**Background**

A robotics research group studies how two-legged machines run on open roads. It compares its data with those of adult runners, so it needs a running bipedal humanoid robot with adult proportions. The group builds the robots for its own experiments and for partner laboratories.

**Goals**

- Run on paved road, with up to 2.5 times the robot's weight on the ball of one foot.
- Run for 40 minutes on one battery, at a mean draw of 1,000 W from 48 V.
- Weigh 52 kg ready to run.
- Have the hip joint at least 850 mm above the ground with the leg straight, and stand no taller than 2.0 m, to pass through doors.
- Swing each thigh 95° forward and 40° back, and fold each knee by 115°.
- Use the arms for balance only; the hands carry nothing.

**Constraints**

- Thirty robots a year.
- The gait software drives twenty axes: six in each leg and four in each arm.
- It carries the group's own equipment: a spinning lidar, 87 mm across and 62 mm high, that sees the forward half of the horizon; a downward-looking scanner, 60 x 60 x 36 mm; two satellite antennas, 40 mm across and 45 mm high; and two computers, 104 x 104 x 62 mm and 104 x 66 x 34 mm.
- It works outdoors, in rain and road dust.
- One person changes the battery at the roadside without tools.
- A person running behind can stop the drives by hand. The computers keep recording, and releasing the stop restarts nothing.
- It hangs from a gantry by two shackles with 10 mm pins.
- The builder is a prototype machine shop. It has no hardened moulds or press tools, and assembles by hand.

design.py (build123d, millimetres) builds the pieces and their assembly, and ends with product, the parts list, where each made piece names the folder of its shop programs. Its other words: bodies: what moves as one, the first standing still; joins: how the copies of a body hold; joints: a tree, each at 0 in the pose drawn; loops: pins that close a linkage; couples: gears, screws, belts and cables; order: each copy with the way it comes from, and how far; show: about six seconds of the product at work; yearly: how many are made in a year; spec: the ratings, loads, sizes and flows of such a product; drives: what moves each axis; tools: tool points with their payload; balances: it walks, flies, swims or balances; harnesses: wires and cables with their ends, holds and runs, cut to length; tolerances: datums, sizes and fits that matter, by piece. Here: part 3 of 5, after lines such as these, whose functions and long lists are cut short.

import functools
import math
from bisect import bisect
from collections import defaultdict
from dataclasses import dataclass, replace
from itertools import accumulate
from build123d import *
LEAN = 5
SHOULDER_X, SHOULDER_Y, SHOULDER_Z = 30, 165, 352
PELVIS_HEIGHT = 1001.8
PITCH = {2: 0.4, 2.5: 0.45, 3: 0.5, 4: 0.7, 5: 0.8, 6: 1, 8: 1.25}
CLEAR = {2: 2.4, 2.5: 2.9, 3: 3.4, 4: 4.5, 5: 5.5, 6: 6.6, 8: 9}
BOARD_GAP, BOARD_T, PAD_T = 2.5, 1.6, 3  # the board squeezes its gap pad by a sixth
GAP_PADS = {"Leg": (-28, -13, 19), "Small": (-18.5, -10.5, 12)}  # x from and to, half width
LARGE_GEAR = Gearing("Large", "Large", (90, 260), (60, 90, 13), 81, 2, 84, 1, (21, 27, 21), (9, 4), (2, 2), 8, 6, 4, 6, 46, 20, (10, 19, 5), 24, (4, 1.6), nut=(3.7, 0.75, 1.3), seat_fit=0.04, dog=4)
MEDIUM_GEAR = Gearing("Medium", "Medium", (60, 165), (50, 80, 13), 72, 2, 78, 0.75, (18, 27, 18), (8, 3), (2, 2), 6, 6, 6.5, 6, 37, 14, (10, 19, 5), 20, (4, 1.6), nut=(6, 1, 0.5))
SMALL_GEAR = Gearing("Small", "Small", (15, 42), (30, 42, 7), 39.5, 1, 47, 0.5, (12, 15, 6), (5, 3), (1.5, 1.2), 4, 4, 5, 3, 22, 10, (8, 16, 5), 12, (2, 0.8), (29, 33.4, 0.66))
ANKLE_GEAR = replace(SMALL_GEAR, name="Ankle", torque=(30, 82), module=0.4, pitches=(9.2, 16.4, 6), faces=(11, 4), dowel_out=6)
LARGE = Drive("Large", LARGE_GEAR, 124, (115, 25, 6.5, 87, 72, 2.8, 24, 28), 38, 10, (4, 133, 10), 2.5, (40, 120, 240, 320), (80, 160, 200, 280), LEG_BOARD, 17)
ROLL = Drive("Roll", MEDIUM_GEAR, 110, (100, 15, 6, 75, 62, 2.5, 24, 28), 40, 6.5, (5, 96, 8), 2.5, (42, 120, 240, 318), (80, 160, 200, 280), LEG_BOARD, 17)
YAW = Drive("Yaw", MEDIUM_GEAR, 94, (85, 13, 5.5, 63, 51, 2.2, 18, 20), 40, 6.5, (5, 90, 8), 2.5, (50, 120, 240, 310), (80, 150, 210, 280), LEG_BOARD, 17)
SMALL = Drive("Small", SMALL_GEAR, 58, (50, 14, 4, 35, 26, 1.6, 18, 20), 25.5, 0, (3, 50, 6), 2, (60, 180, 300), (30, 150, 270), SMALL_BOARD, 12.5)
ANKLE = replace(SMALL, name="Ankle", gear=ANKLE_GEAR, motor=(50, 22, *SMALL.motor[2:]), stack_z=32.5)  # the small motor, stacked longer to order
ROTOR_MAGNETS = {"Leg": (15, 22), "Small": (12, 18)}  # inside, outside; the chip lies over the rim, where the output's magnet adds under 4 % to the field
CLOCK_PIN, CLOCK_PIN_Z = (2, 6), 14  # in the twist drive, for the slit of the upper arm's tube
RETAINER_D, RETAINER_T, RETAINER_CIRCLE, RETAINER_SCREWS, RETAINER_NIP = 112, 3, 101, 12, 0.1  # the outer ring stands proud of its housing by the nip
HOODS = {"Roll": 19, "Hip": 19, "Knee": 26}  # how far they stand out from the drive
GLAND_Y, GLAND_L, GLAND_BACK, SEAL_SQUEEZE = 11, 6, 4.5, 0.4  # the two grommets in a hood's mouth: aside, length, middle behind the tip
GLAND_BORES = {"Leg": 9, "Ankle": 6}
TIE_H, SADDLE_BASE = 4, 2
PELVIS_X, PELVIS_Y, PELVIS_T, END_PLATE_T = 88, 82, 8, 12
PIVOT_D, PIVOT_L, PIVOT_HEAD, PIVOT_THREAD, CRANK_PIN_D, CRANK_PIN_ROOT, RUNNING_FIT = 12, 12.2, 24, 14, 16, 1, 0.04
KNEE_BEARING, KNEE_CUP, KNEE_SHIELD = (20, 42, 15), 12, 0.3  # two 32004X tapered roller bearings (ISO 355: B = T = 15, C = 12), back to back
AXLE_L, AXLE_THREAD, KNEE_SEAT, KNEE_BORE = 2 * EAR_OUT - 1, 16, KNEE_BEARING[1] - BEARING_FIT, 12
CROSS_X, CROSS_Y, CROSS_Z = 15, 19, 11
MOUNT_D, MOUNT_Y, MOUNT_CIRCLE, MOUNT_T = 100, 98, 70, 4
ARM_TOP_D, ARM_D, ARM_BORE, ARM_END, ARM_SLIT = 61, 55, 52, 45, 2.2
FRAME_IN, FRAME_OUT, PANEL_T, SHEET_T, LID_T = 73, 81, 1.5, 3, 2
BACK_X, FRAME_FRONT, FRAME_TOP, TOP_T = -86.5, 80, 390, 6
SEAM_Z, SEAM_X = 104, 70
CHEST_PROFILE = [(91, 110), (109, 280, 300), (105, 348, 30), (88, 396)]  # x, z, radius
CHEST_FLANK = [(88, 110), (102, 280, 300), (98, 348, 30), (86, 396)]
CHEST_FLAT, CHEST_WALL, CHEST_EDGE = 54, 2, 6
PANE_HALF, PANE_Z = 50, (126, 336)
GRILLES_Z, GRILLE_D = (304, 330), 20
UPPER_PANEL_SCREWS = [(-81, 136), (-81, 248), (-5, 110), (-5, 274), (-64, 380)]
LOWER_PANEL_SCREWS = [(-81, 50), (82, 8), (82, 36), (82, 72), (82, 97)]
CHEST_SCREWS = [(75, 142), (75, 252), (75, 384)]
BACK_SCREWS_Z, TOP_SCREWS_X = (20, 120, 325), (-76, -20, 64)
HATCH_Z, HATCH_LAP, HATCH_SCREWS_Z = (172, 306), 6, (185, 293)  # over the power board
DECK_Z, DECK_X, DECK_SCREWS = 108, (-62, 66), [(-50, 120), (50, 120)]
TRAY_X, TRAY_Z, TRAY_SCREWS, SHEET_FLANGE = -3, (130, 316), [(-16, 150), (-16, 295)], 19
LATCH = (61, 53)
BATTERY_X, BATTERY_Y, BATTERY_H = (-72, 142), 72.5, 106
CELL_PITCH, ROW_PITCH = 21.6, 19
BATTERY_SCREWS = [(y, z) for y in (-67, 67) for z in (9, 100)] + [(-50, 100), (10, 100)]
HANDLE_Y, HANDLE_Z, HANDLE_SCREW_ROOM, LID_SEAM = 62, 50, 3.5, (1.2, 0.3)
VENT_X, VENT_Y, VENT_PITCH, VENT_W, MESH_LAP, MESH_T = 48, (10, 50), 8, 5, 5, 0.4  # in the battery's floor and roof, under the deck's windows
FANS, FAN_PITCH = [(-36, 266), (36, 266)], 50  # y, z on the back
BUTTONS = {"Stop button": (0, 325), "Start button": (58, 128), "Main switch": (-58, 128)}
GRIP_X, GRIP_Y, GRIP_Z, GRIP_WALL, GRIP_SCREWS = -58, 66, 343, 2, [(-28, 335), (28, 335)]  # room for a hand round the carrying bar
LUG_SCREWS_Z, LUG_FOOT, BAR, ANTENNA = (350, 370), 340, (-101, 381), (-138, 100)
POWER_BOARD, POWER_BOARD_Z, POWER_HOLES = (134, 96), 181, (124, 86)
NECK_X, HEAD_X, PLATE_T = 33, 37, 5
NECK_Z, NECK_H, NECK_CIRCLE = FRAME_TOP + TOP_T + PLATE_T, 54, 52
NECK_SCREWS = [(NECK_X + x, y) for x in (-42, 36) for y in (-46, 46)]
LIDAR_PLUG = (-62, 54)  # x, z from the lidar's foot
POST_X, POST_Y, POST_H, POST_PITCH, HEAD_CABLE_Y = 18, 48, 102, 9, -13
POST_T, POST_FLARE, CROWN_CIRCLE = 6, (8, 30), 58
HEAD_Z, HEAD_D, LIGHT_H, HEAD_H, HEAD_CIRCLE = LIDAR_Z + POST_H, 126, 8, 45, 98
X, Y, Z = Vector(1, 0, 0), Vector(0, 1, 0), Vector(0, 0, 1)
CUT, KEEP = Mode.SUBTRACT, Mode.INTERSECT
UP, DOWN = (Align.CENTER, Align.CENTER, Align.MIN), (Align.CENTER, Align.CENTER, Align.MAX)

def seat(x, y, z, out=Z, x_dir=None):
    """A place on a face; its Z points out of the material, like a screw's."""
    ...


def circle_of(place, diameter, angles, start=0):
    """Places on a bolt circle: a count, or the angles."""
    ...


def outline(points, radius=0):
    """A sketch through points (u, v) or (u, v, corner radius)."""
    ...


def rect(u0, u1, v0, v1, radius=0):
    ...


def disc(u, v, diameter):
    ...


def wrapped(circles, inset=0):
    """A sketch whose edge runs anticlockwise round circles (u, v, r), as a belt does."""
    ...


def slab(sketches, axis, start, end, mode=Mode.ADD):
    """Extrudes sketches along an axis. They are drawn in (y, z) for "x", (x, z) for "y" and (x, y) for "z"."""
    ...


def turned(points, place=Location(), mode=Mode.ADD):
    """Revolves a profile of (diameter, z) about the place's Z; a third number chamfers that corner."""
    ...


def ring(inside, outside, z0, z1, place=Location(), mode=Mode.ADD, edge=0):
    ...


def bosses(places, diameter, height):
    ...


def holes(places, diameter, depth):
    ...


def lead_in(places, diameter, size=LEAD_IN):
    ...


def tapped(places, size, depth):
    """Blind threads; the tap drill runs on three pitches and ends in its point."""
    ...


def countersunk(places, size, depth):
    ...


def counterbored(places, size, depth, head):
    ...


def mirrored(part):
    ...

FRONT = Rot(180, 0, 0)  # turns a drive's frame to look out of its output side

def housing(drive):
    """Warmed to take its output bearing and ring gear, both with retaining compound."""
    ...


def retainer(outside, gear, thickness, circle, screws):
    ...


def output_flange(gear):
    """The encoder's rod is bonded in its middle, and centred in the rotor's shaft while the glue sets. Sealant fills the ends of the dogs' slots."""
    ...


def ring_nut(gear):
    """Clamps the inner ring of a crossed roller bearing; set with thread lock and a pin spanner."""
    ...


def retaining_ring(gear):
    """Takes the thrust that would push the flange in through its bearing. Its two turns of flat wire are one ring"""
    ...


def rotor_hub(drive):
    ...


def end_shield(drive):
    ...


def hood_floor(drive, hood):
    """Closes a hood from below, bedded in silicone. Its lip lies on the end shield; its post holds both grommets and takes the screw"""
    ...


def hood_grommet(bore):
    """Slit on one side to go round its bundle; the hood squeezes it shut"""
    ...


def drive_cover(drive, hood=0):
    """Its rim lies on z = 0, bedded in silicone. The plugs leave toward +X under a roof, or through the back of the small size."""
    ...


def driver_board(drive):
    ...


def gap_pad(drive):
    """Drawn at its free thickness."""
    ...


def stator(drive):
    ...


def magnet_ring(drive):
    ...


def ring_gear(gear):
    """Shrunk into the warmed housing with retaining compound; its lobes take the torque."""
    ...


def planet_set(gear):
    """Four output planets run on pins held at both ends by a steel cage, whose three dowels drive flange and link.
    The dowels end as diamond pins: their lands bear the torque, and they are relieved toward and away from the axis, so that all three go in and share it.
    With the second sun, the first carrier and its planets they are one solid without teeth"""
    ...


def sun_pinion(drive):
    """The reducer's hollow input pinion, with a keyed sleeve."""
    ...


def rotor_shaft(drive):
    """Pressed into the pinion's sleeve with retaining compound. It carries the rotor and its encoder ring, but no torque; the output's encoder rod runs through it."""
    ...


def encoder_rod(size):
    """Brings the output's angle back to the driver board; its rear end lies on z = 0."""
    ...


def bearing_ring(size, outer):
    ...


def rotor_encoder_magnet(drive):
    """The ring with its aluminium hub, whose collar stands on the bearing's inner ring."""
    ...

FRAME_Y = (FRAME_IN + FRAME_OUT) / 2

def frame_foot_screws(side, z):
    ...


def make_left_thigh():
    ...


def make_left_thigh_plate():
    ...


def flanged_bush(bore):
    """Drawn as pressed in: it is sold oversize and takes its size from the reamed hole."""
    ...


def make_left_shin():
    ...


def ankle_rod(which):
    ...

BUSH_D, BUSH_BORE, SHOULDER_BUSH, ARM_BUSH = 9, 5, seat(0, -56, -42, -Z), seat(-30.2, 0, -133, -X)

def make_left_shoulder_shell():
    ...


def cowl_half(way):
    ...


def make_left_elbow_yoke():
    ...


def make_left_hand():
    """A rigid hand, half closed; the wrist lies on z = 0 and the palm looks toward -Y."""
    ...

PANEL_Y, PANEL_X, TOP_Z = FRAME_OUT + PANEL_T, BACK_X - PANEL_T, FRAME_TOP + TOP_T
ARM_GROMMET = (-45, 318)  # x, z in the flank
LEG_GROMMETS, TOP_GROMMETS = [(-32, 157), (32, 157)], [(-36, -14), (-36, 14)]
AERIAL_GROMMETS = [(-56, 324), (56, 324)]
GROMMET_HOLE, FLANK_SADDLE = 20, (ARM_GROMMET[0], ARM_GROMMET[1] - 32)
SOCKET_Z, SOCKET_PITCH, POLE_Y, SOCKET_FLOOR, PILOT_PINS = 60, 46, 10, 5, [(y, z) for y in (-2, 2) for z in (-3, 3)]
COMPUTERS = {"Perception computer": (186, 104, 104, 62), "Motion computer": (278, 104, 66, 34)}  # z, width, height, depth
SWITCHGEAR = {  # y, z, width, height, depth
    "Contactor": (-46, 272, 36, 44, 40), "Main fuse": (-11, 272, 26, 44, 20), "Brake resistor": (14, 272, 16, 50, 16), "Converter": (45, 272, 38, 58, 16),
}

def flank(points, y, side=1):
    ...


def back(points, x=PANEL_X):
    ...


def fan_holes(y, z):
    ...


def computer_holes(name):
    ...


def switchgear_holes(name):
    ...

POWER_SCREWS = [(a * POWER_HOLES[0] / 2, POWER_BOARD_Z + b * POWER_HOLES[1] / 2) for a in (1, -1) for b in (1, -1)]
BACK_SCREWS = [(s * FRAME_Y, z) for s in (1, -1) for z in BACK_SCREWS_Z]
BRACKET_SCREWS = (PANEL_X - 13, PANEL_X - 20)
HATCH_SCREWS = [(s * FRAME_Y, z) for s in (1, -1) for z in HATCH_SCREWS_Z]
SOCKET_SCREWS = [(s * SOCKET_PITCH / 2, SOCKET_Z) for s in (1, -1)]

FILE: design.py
@functools.cache
def make_left_side_frame():
    thick, shoulder = FRAME_OUT - FRAME_IN, seat(SHOULDER_X, FRAME_OUT, SHOULDER_Z, Y)
    with BuildPart() as part:
        slab(outline([(BACK_X, 0), (PELVIS_X, 0), (PELVIS_X, SEAM_Z), (FRAME_FRONT, SEAM_Z + 4, 7), (FRAME_FRONT, FRAME_TOP), (BACK_X, FRAME_TOP)]), "y", FRAME_IN, FRAME_OUT)
        slab([rect(-73, 50, 18, 100, 9), rect(-73, -24, 130, 240, 9), rect(-73, -24, 252, FLANK_SADDLE[1] - 5, 9), rect(-73, -24, FLANK_SADDLE[1] + 5, 370, 9),
              rect(2, 68, 130, 210, 9), rect(2, 68, 220, 304, 9)], "y", FRAME_IN, FRAME_OUT, CUT)
        holes([shoulder], SMALL.od + 0.2, thick)
        holes(circle_of(shoulder, MOUNT_CIRCLE, 6) + flank(UPPER_PANEL_SCREWS + LOWER_PANEL_SCREWS + CHEST_SCREWS + [FLANK_SADDLE], FRAME_OUT), 3, thick)
        counterbored(flank(DECK_SCREWS + TRAY_SCREWS, FRAME_OUT), 3, thick, 3.2)
        holes(flank([LATCH], FRAME_OUT), 8, thick)
        tapped(frame_foot_screws(1, 0), 5, 11)
        tapped([seat(x, FRAME_Y, FRAME_TOP) for x in TOP_SCREWS_X] + back([(FRAME_Y, z) for z in LUG_SCREWS_Z], BACK_X), 4, 8.5)
        tapped(back([(FRAME_Y, z) for z in BACK_SCREWS_Z + HATCH_SCREWS_Z], BACK_X), 3, 8)
    return part.part


def make_top_plate():
    with BuildPart() as part:
        slab(rect(BACK_X, FRAME_FRONT, -FRAME_OUT, FRAME_OUT), "z", FRAME_TOP, TOP_Z)
        slab(rect(PANEL_X - 10, GRIP_X + GRIP_WALL + 0.3, -GRIP_Y - 0.3, GRIP_Y + 0.3, 8.3), "z", FRAME_TOP, TOP_Z, CUT)
        holes([seat(x, s * FRAME_Y, TOP_Z) for x in TOP_SCREWS_X for s in (1, -1)], CLEAR[4], TOP_T)
        holes([seat(NECK_X, 0, TOP_Z)], NECK_CIRCLE + 12, TOP_T)
        holes([seat(x, y, TOP_Z) for x, y in NECK_SCREWS], 4, TOP_T)
        slab(wrapped([(x, y, 14) for x, y in TOP_GROMMETS]), "z", FRAME_TOP, TOP_Z - PANEL_T, CUT)  # thinned for the grommets
        holes([Pos(x, y, TOP_Z) for x, y in TOP_GROMMETS], GROMMET_HOLE, TOP_T)
    return part.part


def make_upper_side_panel():
    with BuildPart() as part:
        slab(rect(PANEL_X, SEAM_X - 0.2, SEAM_Z + 0.2, TOP_Z, 1) - outline([(SHOULDER_X - 40.5, SHOULDER_Z - 40.5, 40), (100, SHOULDER_Z - 40.5), (100, 420), (SHOULDER_X - 20, 420), (SHOULDER_X - 20, SHOULDER_Z + 38), (SHOULDER_X - 40.5, SHOULDER_Z + 18)]), "z", 0, PANEL_T)
        holes([Pos(x, z, PANEL_T) for x, z in UPPER_PANEL_SCREWS + [FLANK_SADDLE]], CLEAR[3], PANEL_T)
        holes([Pos(*ARM_GROMMET, PANEL_T)], GROMMET_HOLE, PANEL_T)
    return part.part


def make_lower_side_panel():
    with BuildPart() as part:
        slab(rect(PANEL_X, PELVIS_X, 0.3, SEAM_Z - 0.2, 1), "z", 0, PANEL_T)
        holes([Pos(x, z, PANEL_T) for x, z in LOWER_PANEL_SCREWS], CLEAR[3], PANEL_T)
        holes([Pos(*LATCH, PANEL_T)], 8.5, PANEL_T)
    return part.part


def on_sheet(points):
    return [Pos(y, z, PANEL_T) for y, z in points]


def make_back_panel():
    with BuildPart() as part:
        slab(rect(-FRAME_OUT + 0.2, FRAME_OUT - 0.2, 0.3, TOP_Z, 1), "z", 0, PANEL_T)
        slab([rect(3 - FRAME_IN, FRAME_IN - 3, HATCH_Z[0] + HATCH_LAP, HATCH_Z[1] - HATCH_LAP, 5), rect(GRIP_WALL - GRIP_Y, GRIP_Y - GRIP_WALL, GRIP_Z, TOP_Z + 10, 5)], "z", 0, PANEL_T, CUT)
        holes(on_sheet(BACK_SCREWS + HATCH_SCREWS + SOCKET_SCREWS + GRIP_SCREWS), CLEAR[3], PANEL_T)
        holes(on_sheet([(s * FRAME_Y, z) for s in (1, -1) for z in LUG_SCREWS_Z]), CLEAR[4], PANEL_T)
        holes(on_sheet(LEG_GROMMETS + AERIAL_GROMMETS), GROMMET_HOLE, PANEL_T)
        holes(on_sheet(BUTTONS.values()), 16.2, PANEL_T)
    return part.part


def make_service_hatch():
    with BuildPart() as part:
        slab(rect(-PANEL_Y, PANEL_Y, *HATCH_Z, 4), "z", 0, PANEL_T)
        holes(on_sheet(HATCH_SCREWS), CLEAR[3], PANEL_T)
        holes(on_sheet([p for fan in FANS for p in fan_holes(*fan)]), CLEAR[4], PANEL_T)
        slab([wrapped([(y - half, z + up, 2.5), (y + half, z + up, 2.5)]) for y, z in FANS for up, half in zip(range(-21, 22, 7), (14, 21, 24, 25, 24, 21, 14))], "z", 0, PANEL_T, CUT)
    return part.part


def make_grip_recess():
    """Closes the trunk's upper rear edge round the carrying bar; its floor falls to the back, to drain."""
    def scoop(more, rear):
        with BuildPart() as block:
            slab(rect(rear - 10, GRIP_X + more, GRIP_WALL - GRIP_Y - more, GRIP_Y - GRIP_WALL + more, 6 + more), "z", GRIP_Z - 10, TOP_Z)
            slab(outline([(rear, GRIP_Z - more), (GRIP_X + 10, GRIP_Z + 2 - more), (GRIP_X + 10, TOP_Z), (rear, TOP_Z)]), "y", -FRAME_IN, FRAME_IN, KEEP)
        return block.part

    outside, inside = scoop(GRIP_WALL, BACK_X), scoop(0, BACK_X - 1)
    with BuildPart() as part:
        add(outside)
        slab(rect(BACK_X, GRIP_X + GRIP_WALL + 3, -GRIP_Y - 3, GRIP_Y + 3), "z", FRAME_TOP - 2.2, FRAME_TOP - 0.2)  # lip under the top plate
        slab([rect(y - 5, y + 5, z - 5, GRIP_Z, 2) for y, z in GRIP_SCREWS], "x", BACK_X, BACK_X + 10)
        add(inside, mode=CUT)
        holes(back(GRIP_SCREWS, BACK_X), 2.3, 8.5)
    return part.part


def channel_section():
    """A sheet with two flanges that spans between the side frames: (y, height)."""
    outer, inner = FRAME_IN, FRAME_IN - SHEET_T
    return outline([(-outer, SHEET_FLANGE), (-outer, 0, 2 * SHEET_T), (outer, 0, 2 * SHEET_T), (outer, SHEET_FLANGE), (inner, SHEET_FLANGE), (inner, SHEET_T, SHEET_T), (-inner, SHEET_T, SHEET_T), (-inner, SHEET_FLANGE)])


def make_battery_deck():
    with BuildPart() as part:
        slab(channel_section(), "x", *DECK_X)
        slab([rect(DECK_X[0] + 14, DECK_X[1] - 14, y, y + 44, 8) for y in (-52, 8)], "z", 0, SHEET_T, CUT)
        holes([p for s in (1, -1) for p in flank([(x, z - DECK_Z) for x, z in DECK_SCREWS], FRAME_IN, s)], 3, SHEET_T)
    return part.part


def tray_threads():
    return POWER_SCREWS + [p for n in COMPUTERS for p in computer_holes(n)] + [p for n in SWITCHGEAR for p in switchgear_holes(n)]


def make_electronics_tray():
    """Drawn lying down: its X is the trunk's Z, its flanges point to the back"""
    with BuildPart() as part:
        slab(channel_section(), "x", *TRAY_Z)
        holes([Pos(z, y, SHEET_T) for y, z in tray_threads()], 3, SHEET_T)
        holes([p for s in (1, -1) for p in flank([(z, TRAY_X - x) for x, z in TRAY_SCREWS], FRAME_IN, s)], 3, SHEET_T)
    return part.part


def chest_side(profile, inset=0, low=0, rear=SEAM_X + 0.2):
    (x0, z0), *middle, (x1, z1) = profile
    lean = (middle[0][0] - x0) / (middle[0][1] - z0)
    return outline([(rear, z0 - low), (x0 - inset - lean * low, z0 - low), *[(x - inset, z, r - inset) for x, z, r in middle], (x1 - inset, z1 - inset), (rear, z1 - inset)])


def chest_body(inset=0, **more):
    edge = FRAME_OUT + CHEST_WALL - inset
    stations = [(-edge, CHEST_FLANK), (-CHEST_FLAT, CHEST_PROFILE), (CHEST_FLAT, CHEST_PROFILE), (edge, CHEST_FLANK)]
    whole = Solid.make_loft([(Pos(0, y, 0) * (Plane.XZ * chest_side(profile, inset, **more))).outer_wire() for y, profile in stations], ruled=True)
    return whole.fillet(CHEST_EDGE - inset, [e for e in whole.edges() if abs(e.center().Y) > edge - 0.1 and e.center().X > FRAME_FRONT + 4])


def chest_skin(depth, margin):
    """The outer layer of the chest's front, over the pane and a margin round it."""
    with BuildPart() as part:
        slab(chest_side(CHEST_PROFILE, -margin) - chest_side(CHEST_PROFILE, depth, 1, 60), "y", -PANE_HALF - margin, PANE_HALF + margin)
        slab(rect(-PANE_HALF - margin, PANE_HALF + margin, PANE_Z[0] - margin, PANE_Z[1] + margin, 4 + margin), "x", 80, 130, KEEP)
    return part.part


def make_chest_shell():
    strip = CHEST_FLAT + GRILLE_D / 2 + 1
    with BuildPart() as part:
        add(chest_body())
        add(chest_body(CHEST_WALL, low=1, rear=60), mode=CUT)
        slab(rect(60, FRAME_FRONT + 0.3, FRAME_TOP, TOP_Z + 1), "y", -FRAME_OUT, FRAME_OUT, CUT)
        slab((chest_side(CHEST_PROFILE, 1) - chest_side(CHEST_PROFILE, 3.5, 1, 60)) & rect(80, 130, PANE_Z[0] - 3, PANE_Z[1] + 3), "y", -PANE_HALF - 3, PANE_HALF + 3)  # ledge
        add(chest_skin(PANEL_T, 0.4), mode=CUT)
        slab(rect(5 - PANE_HALF, PANE_HALF - 5, PANE_Z[0] + 5, PANE_Z[1] - 5, 3), "x", 85, 130, CUT)
        vents = [(strip + 5.5 * (column - 1.25 + row % 2 / 2), 134 + 6.5 * row) for row in range(23) for column in range(3)]
        slab([disc(s * y, z, 2.6) for y, z in vents for s in (1, -1)], "x", 83, 130, CUT)
        slab([wrapped([(s * 20, PANE_Z[0] - 7, 1.2), (s * 42, PANE_Z[0] - 7, 1.2)]) for s in (1, -1)], "x", 83, 130, CUT)  # slots under the pane
        for z in GRILLES_Z:  # round louvres
            slab([f for s in (1, -1) for k in range(-3, 4) for f in (disc(s * strip, z, GRILLE_D - 1) & rect(-90, 90, z + 3 * k - 0.9, z + 3 * k + 0.9)).faces()], "x", 90, 130, CUT)
        holes(flank(CHEST_SCREWS, FRAME_OUT + CHEST_WALL) + flank(CHEST_SCREWS, FRAME_OUT + CHEST_WALL, -1), CLEAR[3], CHEST_WALL)
    return part.part


def make_chest_window():
    with BuildPart() as part:
        add(chest_skin(PANEL_T, 0))
    return part.part


def make_chest_vent_mesh():
    """Lies behind the chest's vents, on both sides of the pane and under it"""
    with BuildPart() as part:
        add(chest_body(CHEST_WALL, low=1, rear=60))
        add(chest_body(CHEST_WALL + MESH_T, low=2, rear=50), mode=CUT)
        slab(rect(-77, 77, 113, 343) - rect(-PANE_HALF - 3.5, PANE_HALF + 3.5, PANE_Z[0] - 3.5, 350), "x", 80, 130, KEEP)
    return part.part


def make_hatch_vent_mesh():
    """Covers a fan's slots from outside, between the heads of its screws"""
    with BuildPart() as part:
        Cylinder(30.5, MESH_T, align=UP)
    return part.part


def vent_field(more=0):
    x, y = VENT_X + VENT_W / 2 + MESH_LAP + more, VENT_Y[1] + MESH_LAP + more
    return rect(-x, x, -y, y, 3)


def make_battery_vent_mesh():
    with BuildPart() as part:
        slab(vent_field(), "z", 0, MESH_T)
    return part.part

def make_battery_case():
    """The trunk's fans draw about 2.5 litres of air a second up through its floor, between the cells and out of its roof."""
    (x0, x1), wall = BATTERY_X, 2.5
    with BuildPart() as part:
        slab(rect(-BATTERY_Y, BATTERY_Y, 0, BATTERY_H + 1.5, 3), "x", x0, x1)
        slab(rect(-FRAME_OUT, FRAME_OUT, 2, BATTERY_H, 3), "x", PELVIS_X, PELVIS_X + wall)  # collar that stops the drawer at the side frames
        slab(rect(wall - BATTERY_Y, BATTERY_Y - wall, wall, BATTERY_H - 1, 1), "x", x0 + wall, x1, CUT)
        slab([rect(y - 4.5, y + 4.5, z - 7, z + 6) for y, z in BATTERY_SCREWS], "x", x1 - 16, x1)
        slab([rect(s * 66 - 5, s * 66 + 5, LATCH[1] - 6, LATCH[1] + 6) for s in (1, -1)], "x", x0 + 1, x1 - HANDLE_SCREW_ROOM)  # rails of the cell block
        slab([rect(y - 1.5, y + 1.5, 88.8, BATTERY_H) for y in (-40, 40)], "x", x0 + 1, x1)
        holes([seat(x1, y, z, X) for y, z in BATTERY_SCREWS], 2.3, 11)
        holes(flank([LATCH], BATTERY_Y) + flank([LATCH], BATTERY_Y, -1), 4.8, 6)
        slab(rect(-17, 17, SOCKET_Z - 9, SOCKET_Z + 9, 1), "x", x0, x0 + wall, CUT)
        slab([rect(y - 2, y + 2, 10, BATTERY_H - 10, 1.5) for y in (-55, 55)], "x", BACK_X + SOCKET_FLOOR - 1, x0)  # skids to set it down on
        slots = [rect(x - VENT_W / 2, x + VENT_W / 2, s * VENT_Y[0], s * VENT_Y[1], 1) for x in range(-VENT_X, VENT_X + 1, VENT_PITCH) for s in (1, -1)]
        for face, inward in ((0, 1), (BATTERY_H + 1.5, -1)):
            slab(slots, "z", face, face + inward * wall, CUT)
            slab(vent_field(0.5), "z", face, face + inward * 2 * MESH_T, CUT)
    return part.part


def lid_seam():
    """Engraved under the handle."""
    return rect(-LID_SEAM[0] / 2, LID_SEAM[0] / 2, 1.5, HANDLE_Z - 6)


def make_battery_front():
    """Bedded in silicone on the case's rim"""
    with BuildPart() as part:
        slab(rect(-BATTERY_Y, BATTERY_Y, 0, BATTERY_H + 1.5, 3), "z", 0, LID_T)
        holes([Pos(y, z, LID_T) for y, z in BATTERY_SCREWS + [(s * HANDLE_Y, HANDLE_Z) for s in (1, -1)]], CLEAR[3], LID_T)
        slab(lid_seam(), "z", LID_T - LID_SEAM[1], LID_T, CUT)
    return part.part


def make_battery_handle():
    half = [(HANDLE_Y + 10, 0), (HANDLE_Y + 10, 11, 3), (HANDLE_Y - 8, 11, 20), (26, 25, 50)]
    under = [(HANDLE_Y - 10, 0), (HANDLE_Y - 14, 6, 3), (24, 18, 43)]
    with BuildPart() as part:
        slab(outline(half + [(-p[0], *p[1:]) for p in half[::-1] + under] + under[::-1]), "y", -9, 9)
        holes([seat(s * HANDLE_Y, 0, 0, -Z) for s in (1, -1)], 2.3, 8.5)
    return part.part


def make_cell_block():
    """52 cells of size 21700 in two holders that are open between the cells, the protection board on two ledges above, and behind them sockets sunk in an insulating nose"""
    x0, x1, mouth = BATTERY_X[0] + 2.5, BATTERY_X[1], BACK_X + SOCKET_FLOOR + 0.5
    poles = back([(s * POLE_Y, SOCKET_Z) for s in (1, -1)], mouth)
    cells = [(x0 + 13 + CELL_PITCH * (k + row % 2 / 2), ROW_PITCH * (row - 2.5)) for row in range(6) for k in range(8 if row in (1, 3) else 9)]
    flues = [(x, y + s * ROW_PITCH * 2 / 3) for x, y in cells for s in (1, -1) if s * y < 2 * ROW_PITCH]
    with BuildPart() as part:
        for z0, z1 in ((2.5, 10), (72, 78)):
            slab(rect(x0, x1, -60.7, 60.7, 4), "z", z0, z1)
        slab(rect(x0 + 4, x1 - 4, -56, 56, 4), "z", 2.5, 6, CUT)  # spreads the air under the cells
        holes([Pos(x, y, 78) for x, y in flues], 7, 78)
        slab([rect(x0, x1, y - 1.5, y + 1.5) for y in (-40, 40)], "z", 78, 88.5)
        slab(rect(x0, x0 + 50, -40, 40), "z", 83, 88.5)
        bosses([Pos(x, y, 10) for x, y in cells], 21, 62)
        slab(rect(-16, 16, SOCKET_Z - 8, 73), "x", x0, x0 + 2)
        slab(rect(-16, 16, SOCKET_Z - 8, SOCKET_Z + 8, 2), "x", mouth, x0)
        holes(poles, 5.04, 10)
        lead_in(poles, 5.04, 1)
        holes(back([(y, SOCKET_Z + z) for y, z in PILOT_PINS], mouth), 1.54, 7)
    return part.part


def make_battery_socket():
    """The robot's half: pins in a shroud. The short ones, for pilot loop and data, close last and open first"""
    with BuildPart() as part:
        slab(rect(-28, 28, -9, 9, 3), "z", 0, 8)
        slab(rect(-18.5, 18.5, -10.5, 10.5, 4), "z", 0, 14)
        slab(rect(-16.5, 16.5, -8.5, 8.5, 2), "z", SOCKET_FLOOR, 14, CUT)
        for s in (1, -1):
            turned([(0, 0), (5, 0), (5, 8.5, 1), (0, 8.5)], Pos(s * POLE_Y, 0, SOCKET_FLOOR))
        bosses([Pos(y, z, SOCKET_FLOOR) for y, z in PILOT_PINS], 1.5, 5)
        holes([Pos(s * SOCKET_PITCH / 2, 0, 8) for s in (1, -1)], 3, 8)
    return part.part


def make_latch_body():
    with BuildPart() as part:
        with BuildSketch():
            RegularPolygon(5.5, 6, major_radius=False)
        extrude(amount=4)
        ring(0, 8, -9.5, 0)
        holes([Pos(0, 0, 4)], 4.06, 14)
    return part.part


def make_latch_pin():
    with BuildPart() as part:
        turned([(0, -14), (4, -14, 0.6), (4, 4), (9, 4), (9, 8), (13, 10), (13, 14, 1), (0, 14)])
    return part.part


def block(width, height, depth, radius=3):
    with BuildPart() as part:
        slab(rect(-width / 2, width / 2, -height / 2, height / 2, radius), "z", 0, depth)
        chamfer(part.edges().group_by(Axis.Z)[-1], min(1.5, depth / 4))
    return part.part


def computer(name):
    z, width, height, depth = COMPUTERS[name]
    with BuildPart() as part:
        add(Pos(0, 0, 1) * block(width, height, depth - 1))
        slab([rect(y - 8, y + 8, up - z - 6, up - z + 6, 2) for y, up in computer_holes(name)], "z", 0, 3)
        slab([rect(y - 1.5, y + 1.5, 8 - height / 2, height / 2 - 8) for y in range(-42, 43, 7)], "z", depth - 8, depth, CUT)
        holes([Pos(y, up - z, 3) for y, up in computer_holes(name)], CLEAR[3], 3)
    return part.part


def switchgear(name):
    _, _, width, height, depth = SWITCHGEAR[name]
    with BuildPart() as part:
        add(Pos(0, 0, 1) * block(width, height, depth - 1))
        slab(rect(-6, 6, -height / 2 - 10, height / 2 + 10, 3), "z", 0, 3)
        holes([Pos(0, s * (height / 2 + 5), 3) for s in (1, -1)], CLEAR[3], 3)
    return part.part


def make_inertial_unit():
    with BuildPart() as part:
        add(block(22, 20, 12))
        slab(rect(-19, 19, -5, 5, 2), "z", 0, 3)
        holes([Pos(y, 0, 3) for y in (-15, 15)], CLEAR[3], 3)
    return part.part


def make_power_board():
    with BuildPart() as part:
        slab(rect(-POWER_BOARD[0] / 2, POWER_BOARD[0] / 2, -POWER_BOARD[1] / 2, POWER_BOARD[1] / 2), "z", 0, BOARD_T)
        holes([Pos(y, z - POWER_BOARD_Z, BOARD_T) for y, z in POWER_SCREWS], 3.2, BOARD_T)
    return part.part


def make_board_standoff():
    with BuildPart() as part:
        with BuildSketch():
            RegularPolygon(2.75, 6, major_radius=False)
        extrude(amount=8)
        ring(0, 3, -4, 0)
        holes([Pos(0, 0, 8)], 3, 7.2)
    return part.part


def make_fan():
    with BuildPart() as part:
        slab(rect(-30, 30, -30, 30, 4) - disc(0, 0, 57), "z", 0, 15)
        Cylinder(14.5, 14, align=UP)
        slab([Rot(0, 0, a) * rect(0, 29, -1.5, 1.5) for a in (0, 120, 240)], "z", 0, 2.4)
        with Locations((0, 0, 8.5)), PolarLocations(20, 7):
            Box(14, 13, 1, rotation=(40, 0, 0))
        holes([Pos(y, z, 15) for y, z in fan_holes(0, 0)], 4, 15)
    return part.part


def make_stop_button():
    with BuildPart() as part:
        turned([(0, -28), (15, -28), (15, -9.5), (16, -9.5), (16, 0), (20, 0), (20, 5), (14, 5), (14, 13), (30, 15), (30, 27, 4), (0, 27)])
    return part.part


def panel_switch(knob):
    with BuildPart() as part:
        turned([(0, -20), (15, -20), (15, -9.5), (16, -9.5), (16, 0), (20, 0), (20, 3, 1), (14, 3), (14, 3 + knob, 0.5), (0, 3 + knob)])
    return part.part


def make_switch_nut():
    with BuildPart() as part:
        ring(16, 20, -PANEL_T - 4, -PANEL_T)
    return part.part


def grommet(bore):
    lip = GROMMET_HOLE + 4
    with BuildPart() as part:
        turned([(bore, -PANEL_T - 2, 0.6), (lip, -PANEL_T - 2, 1), (lip, -PANEL_T), (GROMMET_HOLE, -PANEL_T), (GROMMET_HOLE, 0), (lip, 0), (lip, 2, 1), (bore, 2, 0.6)])
    return part.part


def make_tie_saddle():
    with BuildPart() as part:
        slab(rect(-5, 5, -7.5, 7.5, 2), "z", 0, TIE_H)
        slab(rect(-2.2, 2.2, SADDLE_BASE, SADDLE_BASE + 1.1), "y", -8, 8, CUT)
        holes([Pos(0, 0, TIE_H)], 7, TIE_H - SADDLE_BASE)
        countersunk([Pos(0, 0, SADDLE_BASE)], 3, SADDLE_BASE)
    return part.part


def make_tie_mount():
    with BuildPart() as part:
        slab(rect(-6.5, 6.5, -6.5, 6.5, 2), "z", 0, 1)
        slab(rect(-4, 4, 0, TIE_H, 0.8) - rect(-2.2, 2.2, 1, TIE_H - 1.2), "y", -2.5, 2.5)
    return part.part


def make_lifting_lug():
    with BuildPart() as part:
        slab(outline([(PANEL_X, LUG_FOOT), (PANEL_X, 409, 11), (PANEL_X - 24, 409, 11), (PANEL_X - 24, LUG_FOOT)]), "y", -5, 5)
        holes([seat(PANEL_X - 12, 5, 398, Y)], 11, 10)
        holes([seat(BAR[0], 5, BAR[1], Y)], CLEAR[4], 10)
        counterbored(back([(0, z) for z in LUG_SCREWS_Z], PANEL_X - 24), 4, 24, 16)
        holes([seat(x, 0, LUG_FOOT, -Z) for x in BRACKET_SCREWS], 3, 10)
    return part.part


def make_carrying_bar():
    length = 2 * (FRAME_Y - 5)
    with BuildPart() as part:
        Cylinder(6, length, align=UP)
        tapped([FRONT, Pos(0, 0, length)], 4, 8.5)
    return part.part


def antenna_screws(side, z):
    return circle_of(seat(ANTENNA[0], side * ANTENNA[1], z, -Z), 24, 2)


def make_antenna_bracket():
    """The left one; turned over, it is the right one."""
    x, y = ANTENNA
    with BuildPart() as part:
        slab(outline([(x - 23, y - 26, 12), (PANEL_X - 8, 68, 4), (PANEL_X - 8, 88, 4), (x + 12, y + 23, 10), (x - 23, y + 23, 12)]), "z", 0, 3)
        holes([Pos(u, FRAME_Y, 3) for u in BRACKET_SCREWS], CLEAR[3], 3)
        holes(antenna_screws(1, 0), CLEAR[3], 3)
    return part.part


def make_satellite_antenna():
    with BuildPart() as part:
        turned([(0, 0), (40, 0), (40, 12), (37, 14), (35, 45, 3), (0, 45)])
        holes(circle_of(FRONT, 24, 2), 3, 7)
    return part.part


# ---------------------------------------------------------------- head

def post_screws(z, out, centre=0):
    return [seat(POST_X - centre + a * POST_PITCH / 2, s * POST_Y, z, out) for a in (1, -1) for s in (1, -1)]


def neck_bolts(place):
    return circle_of(place, NECK_CIRCLE, 4, 45)


def make_neck_base():
    with BuildPart() as part:
        slab(rect(-50, 43, -54, 54, 8), "z", 0, PLATE_T)
        holes(neck_bolts(Pos(0, 0, PLATE_T)) + [Pos(x - NECK_X, y, PLATE_T) for x, y in NECK_SCREWS], CLEAR[4], PLATE_T)
        holes([Pos(0, 0, PLATE_T)], 36, PLATE_T)
    return part.part


def make_neck_post():
    with BuildPart() as part:
        turned([(44, 0, 0.5), (60, 0, 0.5), (60, 16), (66, 19), (74, NECK_H - 4), (74, NECK_H), (44, NECK_H, 0.5)])
        holes(neck_bolts(Pos(0, 0, NECK_H)), CLEAR[4], NECK_H)
    return part.part


def make_lidar_plate():
    with BuildPart() as part:
        Cylinder(58, PLATE_T, align=UP)
        holes(neck_bolts(Pos(0, 0, PLATE_T)), CLEAR[4], PLATE_T)
        holes(post_screws(PLATE_T, Z, NECK_X), 3.6, PLATE_T)
        holes([Pos(0, 0, PLATE_T)], 36, PLATE_T)
    return part.part


def make_lidar_base():
    with BuildPart() as part:
        turned([(0, 0), (76, 0), (76, 10, 1), (0, 10)])
        holes(neck_bolts(FRONT), 4, 8)
    return part.part


def make_lidar_window():
    with BuildPart() as part:
        ring(0, 72, 10, 40)
    return part.part


def make_lidar_cap():
    with BuildPart() as part:
        turned([(0, 40), (87, 40), (87, 62, 1), (0, 62)])
        with Locations((0, 0, 50)), PolarLocations(43.5, 36, 5):
            Box(8, 2.5, 20, mode=CUT)  # cooling fins
        turned([(0, -24), (13, -24), (13, -8, 1), (9, -8), (8, 0), (0, 0)], seat(LIDAR_PLUG[0], 0, LIDAR_PLUG[1], -X))  # its cable's gland
    return part.part


def make_head_post():
    with BuildPart() as part:
        slab(outline([(-8, 0), (8, 0), (8, POST_H - POST_FLARE[1], 60), (8 + POST_FLARE[0], POST_H), (-8, POST_H)]), "z", 0, POST_T)
        tapped([seat(a * POST_PITCH / 2, y, POST_T / 2, out) for a in (1, -1) for y, out in ((0, -Y), (POST_H, Y))], 3, 7)
    return part.part


def make_head_floor():
    top = Pos(0, 0, PLATE_T)
    with BuildPart() as part:
        Cylinder(59, PLATE_T, align=UP)
        holes(post_screws(PLATE_T, Z, HEAD_X) + circle_of(top, HEAD_CIRCLE, 3, 60) + circle_of(top, 56, 2, 45), 3.6, PLATE_T)
        holes([top], 42, PLATE_T)
    return part.part


def make_light_ring():
    with BuildPart() as part:
        ring(114.6, 120, 0, LIGHT_H)
    return part.part


def make_head_shell():
    """Silicone fills the hole in its back round the scanner's cable"""
    feet = circle_of(Pos(0, 0, -LIGHT_H), HEAD_CIRCLE, 3, 60)
    with BuildPart() as part:
        revolve(Plane.XZ * outline([(56, 0), (HEAD_D / 2, 0, 3), (HEAD_D / 2, HEAD_H - 3, 6), (0, HEAD_H - 3), (0, HEAD_H - 6), (HEAD_D / 2 - 2, HEAD_H - 6, 3), (HEAD_D / 2 - 2, 2.5), (56, 2.5)]), Axis.Z)
        turned([(26, HEAD_H - 3), (92, HEAD_H - 3), (88, HEAD_H), (28, HEAD_H)])
        bosses(feet, 8, LIGHT_H + HEAD_H - 5)
        holes([f * FRONT for f in feet], 2.3, 11)
        holes(circle_of(Pos(0, 0, HEAD_H), CROWN_CIRCLE, 4, 45), 4, 2)  # dimples in the crown
        holes([seat(-HEAD_D / 2, HEAD_CABLE_Y, 20, -X)], 15, 8)
    return part.part


def make_dome_scanner():
    with BuildPart() as part:
        add(block(60, 60, 36, 8))
        ring(0, 40, -PLATE_T, 0)
        with Locations((0, 0, -1)):
            Sphere(19)
        holes(circle_of(FRONT, 56, 2, -45), 3, 7)
    return part.part


def make_led_ring():
    with BuildPart() as part:
        ring(80, 89, 0, 3)
    return part.part


# ---------------------------------------------------------------- sizes and sides of the shared shapes

def make_large_drive_housing():
    return housing(LARGE)


def make_large_end_shield():
    return end_shield(LARGE)


def make_large_rotor_hub():
    return rotor_hub(LARGE)


def make_large_motor_stator():
    return stator(LARGE)


def make_large_motor_rotor():
    return magnet_ring(LARGE)


def make_large_rotor_shaft():
    return rotor_shaft(LARGE)


def make_roll_drive_housing():
    return housing(ROLL)


def make_roll_end_shield():
    return end_shield(ROLL)


def make_roll_rotor_hub():
    return rotor_hub(ROLL)


def make_roll_motor_stator():
    return stator(ROLL)


def make_roll_motor_rotor():
    return magnet_ring(ROLL)


def make_roll_rotor_shaft():
    return rotor_shaft(ROLL)


def make_yaw_drive_housing():
    return housing(YAW)


def make_yaw_end_shield():
    return end_shield(YAW)


def make_yaw_rotor_hub():
    return rotor_hub(YAW)


def make_yaw_motor_stator():
    return stator(YAW)


def make_yaw_motor_rotor():
    return magnet_ring(YAW)


def make_yaw_rotor_shaft():
    return rotor_shaft(YAW)


def make_small_drive_housing():
    return housing(SMALL)


def make_small_end_shield():
    return end_shield(SMALL)


def make_small_rotor_hub():
    return rotor_hub(SMALL)


def make_small_motor_stator():
    return stator(SMALL)


def make_small_motor_rotor():
    return magnet_ring(SMALL)


def make_small_rotor_shaft():
    return rotor_shaft(SMALL)


def make_ankle_drive_housing():
    return housing(ANKLE)


def make_ankle_end_shield():
    return end_shield(ANKLE)


def make_ankle_rotor_hub():
    return rotor_hub(ANKLE)


def make_ankle_motor_stator():
    return stator(ANKLE)


def make_ankle_motor_rotor():
    return magnet_ring(ANKLE)


def make_ankle_rotor_shaft():
    return rotor_shaft(ANKLE)


def make_large_output_flange():
    return output_flange(LARGE_GEAR)


def make_large_ring_gear():
    return ring_gear(LARGE_GEAR)


def make_large_planet_set():
    return planet_set(LARGE_GEAR)


def make_large_sun_pinion():
    return sun_pinion(LARGE)


def make_large_ring_nut():
    return ring_nut(LARGE_GEAR)


def make_output_ring_nut():
    return ring_nut(MEDIUM_GEAR)


def make_medium_output_flange():
    return output_flange(MEDIUM_GEAR)


def make_medium_ring_gear():
    return ring_gear(MEDIUM_GEAR)


def make_medium_planet_set():
    return planet_set(MEDIUM_GEAR)


def make_medium_sun_pinion():
    return sun_pinion(ROLL)


def make_small_output_flange():
    return output_flange(SMALL_GEAR)


def make_small_ring_gear():
    return ring_gear(SMALL_GEAR)


def make_small_planet_set():
    return planet_set(SMALL_GEAR)


def make_small_sun_pinion():
    return sun_pinion(SMALL)


def make_ankle_ring_gear():
    return ring_gear(ANKLE_GEAR)


def make_ankle_planet_set():
    return planet_set(ANKLE_GEAR)


def make_ankle_sun_pinion():
    return sun_pinion(ANKLE)


def make_small_retaining_ring():
    return retaining_ring(SMALL_GEAR)


def make_large_output_bearing_outer_ring():
    return bearing_ring(LARGE_GEAR.bearing, outer=True)


def make_large_output_bearing_inner_ring():
    return bearing_ring(LARGE_GEAR.bearing, outer=False)


def make_medium_output_bearing_outer_ring():
    return bearing_ring(MEDIUM_GEAR.bearing, outer=True)


def make_medium_output_bearing_inner_ring():
    return bearing_ring(MEDIUM_GEAR.bearing, outer=False)


def make_small_output_bearing_outer_ring():
    return bearing_ring(SMALL_GEAR.bearing, outer=True)


def make_small_output_bearing_inner_ring():
    return bearing_ring(SMALL_GEAR.bearing, outer=False)


def make_leg_rotor_bearing_outer_ring():
    return bearing_ring(LARGE_GEAR.rotor_bearing, outer=True)


def make_leg_rotor_bearing_inner_ring():
    return bearing_ring(LARGE_GEAR.rotor_bearing, outer=False)


def make_small_rotor_bearing_outer_ring():
    return bearing_ring(SMALL_GEAR.rotor_bearing, outer=True)


def make_small_rotor_bearing_inner_ring():
    return bearing_ring(SMALL_GEAR.rotor_bearing, outer=False)


def make_trunnion_bearing_outer_ring():
    return bearing_ring((25, 37, 7), outer=True)


def make_trunnion_bearing_inner_ring():
    return bearing_ring((25, 37, 7), outer=False)


def make_hip_drive_cover():
    return drive_cover(LARGE, HOODS["Hip"])


def make_hip_hood_floor():
    return hood_floor(LARGE, HOODS["Hip"])


def make_knee_drive_cover():
    return drive_cover(LARGE, HOODS["Knee"])


def make_knee_hood_floor():
    return hood_floor(LARGE, HOODS["Knee"])


def make_roll_drive_cover():
    return drive_cover(ROLL, HOODS["Roll"])


def make_roll_hood_floor():
    return hood_floor(ROLL, HOODS["Roll"])


def make_leg_cable_grommet():
    return hood_grommet(GLAND_BORES["Leg"])


def make_ankle_cable_grommet():
    return hood_grommet(GLAND_BORES["Ankle"])


def make_yaw_drive_cover():
    return drive_cover(YAW)


def make_small_drive_cover():
    return drive_cover(SMALL)


def make_large_bearing_retainer():
    return retainer(RETAINER_D, LARGE_GEAR, RETAINER_T, RETAINER_CIRCLE, RETAINER_SCREWS)


def make_twist_bearing_retainer():
    return retainer(ARM_TOP_D, SMALL_GEAR, MOUNT_T, *SMALL.mount[1:])


def make_leg_driver_board():
    return driver_board(LARGE)


def make_knee_driver_board():
    return driver_board(LARGE)


def make_small_driver_board():
    return driver_board(SMALL)


def make_ankle_driver_board():
    return driver_board(ANKLE)


def make_leg_encoder_rod():
    return encoder_rod("Leg")


def make_small_encoder_rod():
    return encoder_rod("Small")


def make_leg_rotor_encoder_magnet():
    return rotor_encoder_magnet(LARGE)


def make_small_rotor_encoder_magnet():
    return rotor_encoder_magnet(SMALL)


def make_leg_thermal_pad():
    return gap_pad(LARGE)


def make_small_thermal_pad():
    return gap_pad(SMALL)


def make_upper_ankle_rod():
    return ankle_rod("upper")


def make_lower_ankle_rod():
    return ankle_rod("lower")


def make_pivot_bush():
    return flanged_bush(PIVOT_D)


def make_crank_pin_bush():
    return flanged_bush(CRANK_PIN_D)


def make_front_shoulder_cowl():
    return cowl_half(1)


def make_rear_shoulder_cowl():
    return cowl_half(-1)


def make_perception_computer():
    return computer("Perception computer")


def make_motion_computer():
    return computer("Motion computer")


def make_contactor():
    return switchgear("Contactor")


def make_main_fuse():
    return switchgear("Main fuse")


def make_converter():
    return switchgear("Converter")


def make_brake_resistor():
    return switchgear("Brake resistor")


def make_start_button():
    return panel_switch(1)


def make_main_switch():
    return panel_switch(5)


def make_grommet():
    """Filled with silicone round its cables"""
    return grommet(16)


def make_split_grommet():
    return grommet(7)


def make_timing_transponder():
    return block(88, 24, 11, 5)


def make_battery_rating_plate():
    return block(50, 16, 1, 1)


def make_right_thigh():
    return mirrored(make_left_thigh())


def make_right_thigh_plate():
    return mirrored(make_left_thigh_plate())


def make_right_shin():
    return mirrored(make_left_shin())


def make_right_shoulder_shell():
    return mirrored(make_left_shoulder_shell())


def make_right_elbow_yoke():
    return mirrored(make_left_elbow_yoke())


def make_right_hand():
    return mirrored(make_left_hand())


def make_right_side_frame():
    return mirrored(make_left_side_frame())


# ---------------------------------------------------------------- list of pieces

PIECES = {}
AL7075, AL6061, AL5052, STEEL = "aluminium 7075-T6", "aluminium 6061-T6", "aluminium 5052-H32", "alloy steel 42CrMo4"
WHITE, BLACK = "#eeeeea paint", "#141416 anodised aluminium"


def made(material, finish, *names, **more):
    for name in names:
        PIECES[name] = {"folder": name.lower().replace(" ", "_"), "material": material, "finish": finish, **more}


def bought(name, what, material, finish, grams, **more):
    PIECES[name] = {"bought": what, "material": material, "finish": finish, "grams": grams, **more}


def thread(size, places, depth, male=False, pitch=None):
    return [{"male": male, "d": size, "pitch": pitch or PITCH[size], "from": list(p.position), "to": list((p * Pos(0, 0, -depth)).position)} for p in places]


made(AL7075, WHITE, "Left thigh", "Right thigh", "Left thigh plate", "Right thigh plate", "Left shin", "Right shin", "Elbow sleeve disc")
made(AL7075, BLACK, "Pelvis top plate", "Pelvis rear plate", "Pelvis front plate", "Hip trunnion", "Hip cradle", "Hip bracket", "Knee cap", "Ankle crank",
     "Upper ankle rod", "Lower ankle rod", "Ankle cross", "Foot bracket", "Shoulder mount", "Arm clamp", "Large drive housing", "Yaw drive housing", "Small drive housing",
     "Ankle drive housing", "Large end shield", "Roll end shield", "Yaw end shield", "Small end shield", "Ankle end shield", "Large bearing retainer", "Twist bearing retainer")
made(AL7075, "anodised aluminium", "Roll drive housing", "Knee rod", "Knee spacer", "Shoulder hub", "Arm bracket", "Large output flange", "Medium output flange", "Small output flange",
     "Large rotor hub", "Roll rotor hub", "Yaw rotor hub", "Small rotor hub", "Ankle rotor hub", "Output ring nut", "Large ring nut", "Drive sleeve ring",
     "Large rotor shaft", "Roll rotor shaft", "Yaw rotor shaft", "Small rotor shaft", "Ankle rotor shaft")
made("stainless steel 316", "stainless steel", "Leg encoder rod", "Small encoder rod")
made(STEEL, "blackened steel", "Knee crank", "Knee axle", "Knee rod pin", "Pivot pin")
made(AL6061, WHITE, "Left side frame", "Right side frame", "Top plate", "Upper arm tube", "Forearm tube")
made(AL6061, BLACK, "Lifting lug", "Carrying bar", "Neck post", "Head post", "Foot plate", "Antenna bracket", "Neck base", "Lidar plate", "Head floor")
made(AL5052, WHITE, "Upper side panel", "Lower side panel", "Back panel", "Service hatch", "Battery front")
made(AL5052, "aluminium", "Battery deck", "Electronics tray")
made("PA12", "#eeeeea plastic", "Chest shell", "Hip cap", "Left shoulder shell", "Right shoulder shell", "Front shoulder cowl", "Rear shoulder cowl", "Joint cap",
     "Elbow shell", "Left elbow yoke", "Right elbow yoke", "Grip recess")
made("PA12", "#2c2c2e plastic", "Hip drive cover", "Knee drive cover", "Roll drive cover", "Yaw drive cover", "Battery case", "Hip hood floor", "Knee hood floor", "Roll hood floor")
made("PA12", "#141416 plastic", "Small drive cover", "Left hand", "Right hand", "Head shell", "Battery handle")
made("PC", "#767b80 plastic", "Chest window")
made("resin", "#7f86f0 plastic", "Light ring")
made("foam", "#f4f4f2 plastic", "Sole")
made("foam", "#141416 rubber", "Yaw plug seal", "Ankle plug seal", "Socket blank")
made("rubber NR", "#141416 rubber", "Outsole")
made("FR4", "green", "Leg driver board", "Knee driver board", "Small driver board", "Ankle driver board", "Power board")
for gearing, nut_name in ((LARGE_GEAR, "Large ring nut"), (MEDIUM_GEAR, "Output ring nut")):
    run_out = gearing.nut[2] - gearing.relief[1]
    PIECES[f"{gearing.name} output flange"]["threads"] = thread(gearing.bearing[0], [Pos(0, 0, run_out)], gearing.proud + run_out, male=True, pitch=gearing.nut[1])
    PIECES[nut_name]["threads"] = thread(gearing.bearing[0], [Location()], gearing.nut[0], pitch=gearing.nut[1])
PIECES["Pivot pin"]["threads"] = thread(8, [Pos(0, 0, -2)], PIVOT_THREAD - 2, male=True)
PIECES["Knee cap"]["threads"] = thread(AXLE_THREAD, [Pos(0, 0, -2)], 9, male=True, pitch=1)
PIECES["Knee axle"]["threads"] = thread(AXLE_THREAD, [Pos(0, 0, -AXLE_L) * FRONT], 12, pitch=1)
PIECES["Ankle cross"]["threads"] = thread(8, [seat(CROSS_X, 0, 0, X)], 2 * CROSS_X) + thread(8, [seat(0, CROSS_Y, 0, Y)], 2 * CROSS_Y)

for size, rating, grams in ((LARGE, "4.3 N m at 31 A, 12.5 N m peak, 48 V winding for 4000 rpm", (919, 367)), (ROLL, "2.4 N m, 6.7 N m peak, 48 V winding for 2900 rpm", (505, 177)),
                            (YAW, "1.4 N m, 3.9 N m peak, 48 V winding for 2900 rpm", (332, 120)), (SMALL, "0.42 N m, 1.2 N m peak, 48 V winding for 5200 rpm", (112, 49)),
                            (ANKLE, "0.66 N m, 1.88 N m peak, 48 V winding for 6400 rpm", (162, 71))):
    motor = f"frameless torque motor {size.motor[0]} x {size.motor[1]}, bore {size.motor[4]}, {rating}"
    bought(f"{size.name} motor stator", motor, "laminated silicon steel, copper", "copper", grams[0])
    bought(f"{size.name} motor rotor", motor, "steel ring with neodymium magnets", "nickel", grams[1])
for gearing, grams in ((LARGE_GEAR, (175, 410, 30)), (MEDIUM_GEAR, (105, 345, 28)), (SMALL_GEAR, (37, 82, 6)), (ANKLE_GEAR, (56, 127, 6))):
    reducer = f"two-stage planetary reducer set {gearing.ring}, {gearing.ratio:g} to 1, module {gearing.module}, caged planets, diamond output dowels ground to a position of 0.02, hollow suns, " + "{} N m, {} N m peak, backlash 10 arcmin".format(*gearing.torque)
    bought(f"{gearing.name} ring gear", reducer, "nitrided steel", "steel", grams[0])
    bought(f"{gearing.name} planet set", reducer, "case-hardened steel", "ground steel", grams[1])
    bought(f"{gearing.name} sun pinion", reducer, "case-hardened steel", "ground steel", grams[2])
for use, kind, grams in (("Large output", "crossed roller bearing {} x {} x {}, sealed, clearance C1, 24.3 kN".format(*LARGE_GEAR.bearing), (190, 140)),
                         ("Medium output", "crossed roller bearing {} x {} x {}, sealed, 20.9 kN".format(*MEDIUM_GEAR.bearing), (160, 110)),
                         ("Small output", "thin section bearing {} x {} x {}, four-point, sealed, 2.9 kN".format(*SMALL_GEAR.bearing), (15, 10)),
                         ("Knee", "tapered roller bearing 32004X, {} x {} x {}, 27 kN".format(*KNEE_BEARING), (33, 65)),
                         ("Leg rotor", "BEARING 6800", (3.5, 2)), ("Small rotor", "BEARING 688", (2.4, 1.4)), ("Trunnion", "BEARING 6805", (13, 9))):
    for which, mass in zip(("outer", "inner"), grams):
        bought(f"{use} bearing {which} ring", kind, "bearing steel", "ground steel", mass)
bought("Small retaining ring", f"spiral retaining ring for shaft {SMALL_GEAR.bearing[0]}, light series, groove {SMALL_GEAR.clip[0]}", "spring steel", "blackened steel", 1, flexible=True)
bought("Knee sealing ring", "Nilos sealing ring 32004X AV", "steel", "zinc steel", 3)
ROD_END = "rod end M6, male, right-hand, bore 6, with high-misalignment spacers for 24 degrees of tilt, 6 kN"
bought("Rod end eye", ROD_END, "steel", "blackened steel", 13.6, threads=thread(6, [Pos(0, 0, -14)], 22, male=True))
bought("Rod end ball", ROD_END, "bearing steel", "chrome", 6)
bought("Pivot bush", "flanged composite bush 12 x 14 x 12, flange 20", "mild steel strip with sintered bronze and PTFE lining", "tin-plated steel", 4.9)
bought("Crank pin bush", "flanged composite bush 16 x 18 x 12, flange 24", "mild steel strip with sintered bronze and PTFE lining", "tin-plated steel", 6.3)
bought("Crank pin washer", "large washer ISO 7093 M8, 8.4 x 24 x 2", "steel", "zinc steel", 6.2)
PIECES["Rod lock nut"] = {"bought": "ISO4035 M6", "finish": "blackened steel"}
PIECES["Crank lock nut"] = {"bought": "ISO7040 M6", "finish": "blackened steel"}
PIECES["Thigh dowel"] = {"bought": "ISO2338 5x12"}
PIECES["Clocking pin"] = {"bought": "ISO2338 {}x{}".format(*CLOCK_PIN)}
for use, (pad_from, pad_to, pad_half) in GAP_PADS.items():
    bought(f"{use} thermal pad", f"thermal pad {pad_to - pad_from:g} x {2 * pad_half} x {PAD_T}, 6 W/m K, 30 Shore 00, tacky", "silicone", "grey rubber", 3)
bought("Output encoder magnet", "encoder ring magnet 4 x 2 x 2, diametrically magnetised", "neodymium", "nickel", 0.15)
for use, grams in (("Leg", 2), ("Small", 1.3)):
    bought(f"{use} rotor encoder magnet", "encoder ring magnet {1} x {0} x 1, four poles, on an aluminium hub".format(*ROTOR_MAGNETS[use]), "neodymium", "nickel", grams)
for use, gland_bore in GLAND_BORES.items():
    bought(f"{use} cable grommet", f"split square cable entry grommet 15 x 15 x {GLAND_L}, for a cable of {gland_bore}", "rubber EPDM", "black rubber", 1.2)
bought("Cell block", "lithium-ion battery 13S4P of 21700 cells, 48 V 20 Ah, 960 Wh, 135 A peak, with a protection board that a pilot loop switches on, precharge, thermistors, data line and shrouded blind-mate sockets", "cells in PC-ABS V0 holders", "#2f6fb0 plastic", 4050)
bought("Battery socket", "blind-mate battery connector, 2 floating power pins and 4 signal pins in a shroud, 60 V 80 A", "PBT-GF30 V0", "black plastic", 30, threads=thread(3, [Pos(s * SOCKET_PITCH / 2, 0, 8) for s in (1, -1)], 8))
bought("Battery vent mesh", "water-repellent filter mesh 111 x 110 with an adhesive rim", "PET", "black plastic", 2)
bought("Chest vent mesh", "water-repellent filter mesh 154 x 230, cut to a U, with an adhesive rim", "PET", "black plastic", 2)
bought("Hatch vent mesh", "water-repellent filter mesh, round, 61, with an adhesive rim", "PET", "black plastic", 0.5)
bought("Battery rating plate", "self-adhesive rating plate 50 x 16", "PC", "black plastic", 1)
LATCH_UNIT = "mini index plunger M8, pin 4, travel 5, with its spring and a rest position"
bought("Latch body", LATCH_UNIT, "stainless steel", "steel", 5, threads=thread(8, [Location()], 9.5, male=True))
bought("Latch pin", LATCH_UNIT, "steel", "blackened steel", 8)
bought("Perception computer", "embedded GPU computer 12 V 40 W with heat sink, Ethernet, satellite receiver and radio", "aluminium case", "dark grey paint", 870)
bought("Motion computer", "embedded motion computer 12 V 20 W with heat sink, four CAN FD ports, digital inputs and outputs and buffer battery", "aluminium case", "dark grey paint", 340)
bought("Contactor", "DC contactor 60 V 100 A, coil 12 V 3 W with suppressor", "PBT-GF30 V0", "black plastic", 150)
bought("Main fuse", "slow fuses 58 V, 50 A and 5 A, in a covered two-way holder", "PBT-GF30 V0", "black plastic", 55)
bought("Brake resistor", "wirewound resistor 2.2 ohm 50 W, 400 J a pulse, with leads", "aluminium case", "aluminium", 35)
bought("Converter", "DC-DC converter 48 V to 12 V, 150 W, common minus", "aluminium case", "aluminium", 110)
bought("Inertial unit", "inertial sensor unit, 6 axes, 5 V 0.5 W", "aluminium case", "black paint", 20)
bought("Board standoff", "hexagon standoff M3 x 8, male and female", "brass", "nickel", 1.5, threads=thread(3, [Location()], 4, male=True) + thread(3, [Pos(0, 0, 8)], 7.2))
bought("Fan", "axial fan 60 x 60 x 15, 12 V 1.6 W, 28 m3/h, with M4 inserts", "PBT-GF30", "black plastic", 42, threads=thread(4, [Pos(y, z, 15) for y, z in fan_holes(0, 0)], 15))
for name, what, colour, grams in (("Stop button", "latching mushroom emergency stop switch, NC contact", "red", 16), ("Start button", "push button, NO contact", "green", 8),
                                  ("Main switch", "latching push switch", "black", 9)):
    bought(name, f"{what} 24 V 3 A, M16 bush, IP65, with flying leads", "PA6", f"{colour} plastic", grams, threads=thread(16, [Pos(0, 0, -0.5)], 9, male=True, pitch=1))
bought("Switch nut", "panel nut M16 x 1", "PA6", "grey plastic", 1, threads=thread(16, [Pos(0, 0, -PANEL_T)], 4, pitch=1))
bought("Grommet", "rubber grommet, hole 20, bore 16, panel 1.5", "rubber EPDM", "black rubber", 1.5)
bought("Split grommet", "split rubber grommet, hole 20, bore 7, panel 1.5", "rubber EPDM", "black rubber", 2.5)
bought("Knee cable liner", "slit push-in cable sleeve, hole 12, bore 10", "rubber EPDM", "black rubber", 0.9)
bought("Tie saddle", "cable tie saddle 15 x 10 for a countersunk screw M3", "PA6", "black plastic", 0.4)
bought("Tie mount", "cable tie mount 13 x 13, bonded", "PA6", "black plastic", 0.4)

bought("Cable bush", f"barbed strain relief sleeve for a hole of {BUSH_D} and a cable of {BUSH_BORE}", "rubber EPDM", "black rubber", 0.5)
bought("Timing transponder", "race timing transponder, self-contained, self-adhesive", "ABS", "#dfe5ea plastic", 20)
bought("Satellite antenna", "helical GNSS antenna 40 x 45, with its coaxial lead", "ASA", "black plastic", 40, threads=thread(3, circle_of(FRONT, 24, 2), 7))
LIDAR = "spinning lidar 87 x 62, 12 V 16 W, Ethernet"
bought("Lidar base", LIDAR, "aluminium", "aluminium", 110, threads=thread(4, neck_bolts(FRONT), 8))
bought("Lidar window", LIDAR, "PC", "#08080a plastic", 240)
bought("Lidar cap", LIDAR, "aluminium", "aluminium", 100)
bought("Dome scanner", "dome lidar for the near ground, 12 V 6.5 W, Ethernet, with lamp output", "aluminium case", "#1c3560 plastic", 265, threads=thread(3, circle_of(FRONT, 56, 2, -45), 7))
bought("LED ring", "LED ring 89 mm, blue, 12 V 1 W, with resistors, self-adhesive", "FR4", "white plastic", 8)


# ---------------------------------------------------------------- assembly

PLACES, BODIES = defaultdict(list), defaultdict(list, trunk=[])
JOINS, JOINTS, COUPLES, LOOPS, DRIVES, TOOLS, ORDER = [], [], [], [], [], [], []
FRAMES = {"trunk": Pos(0, 0, PELVIS_HEIGHT) * Rot(0, 0, -90) * Rot(0, LEAN, 0)}
TRUNK, UNITS, MOUNTS = FRAMES["trunk"], {}, {}
SIDES = {"left": 1, "right": -1}
SCREW_NAMES = {"ISO4762": "Cap screw", "ISO7380": "Button screw", "ISO10642": "Countersunk screw", "ISO4026": "Set screw", "TAPPING": "Tapping screw"}
RATINGS = {  # rated and peak N m (at most motor x ratio x 0.96; two motors share each ankle axis), rad/s
    "hip roll": (56, 157, 12), "hip yaw": (33, 91, 12), "hip pitch": (85, 250, 18), "knee": (85, 250, 20), "ankle pitch": (55, 156, 15), "ankle roll": (30, 85, 12),
    "shoulder pitch": (14, 40, 10), "shoulder roll": (14, 35, 10), "arm twist": (14, 22, 10), "elbow": (14, 22, 10),
}
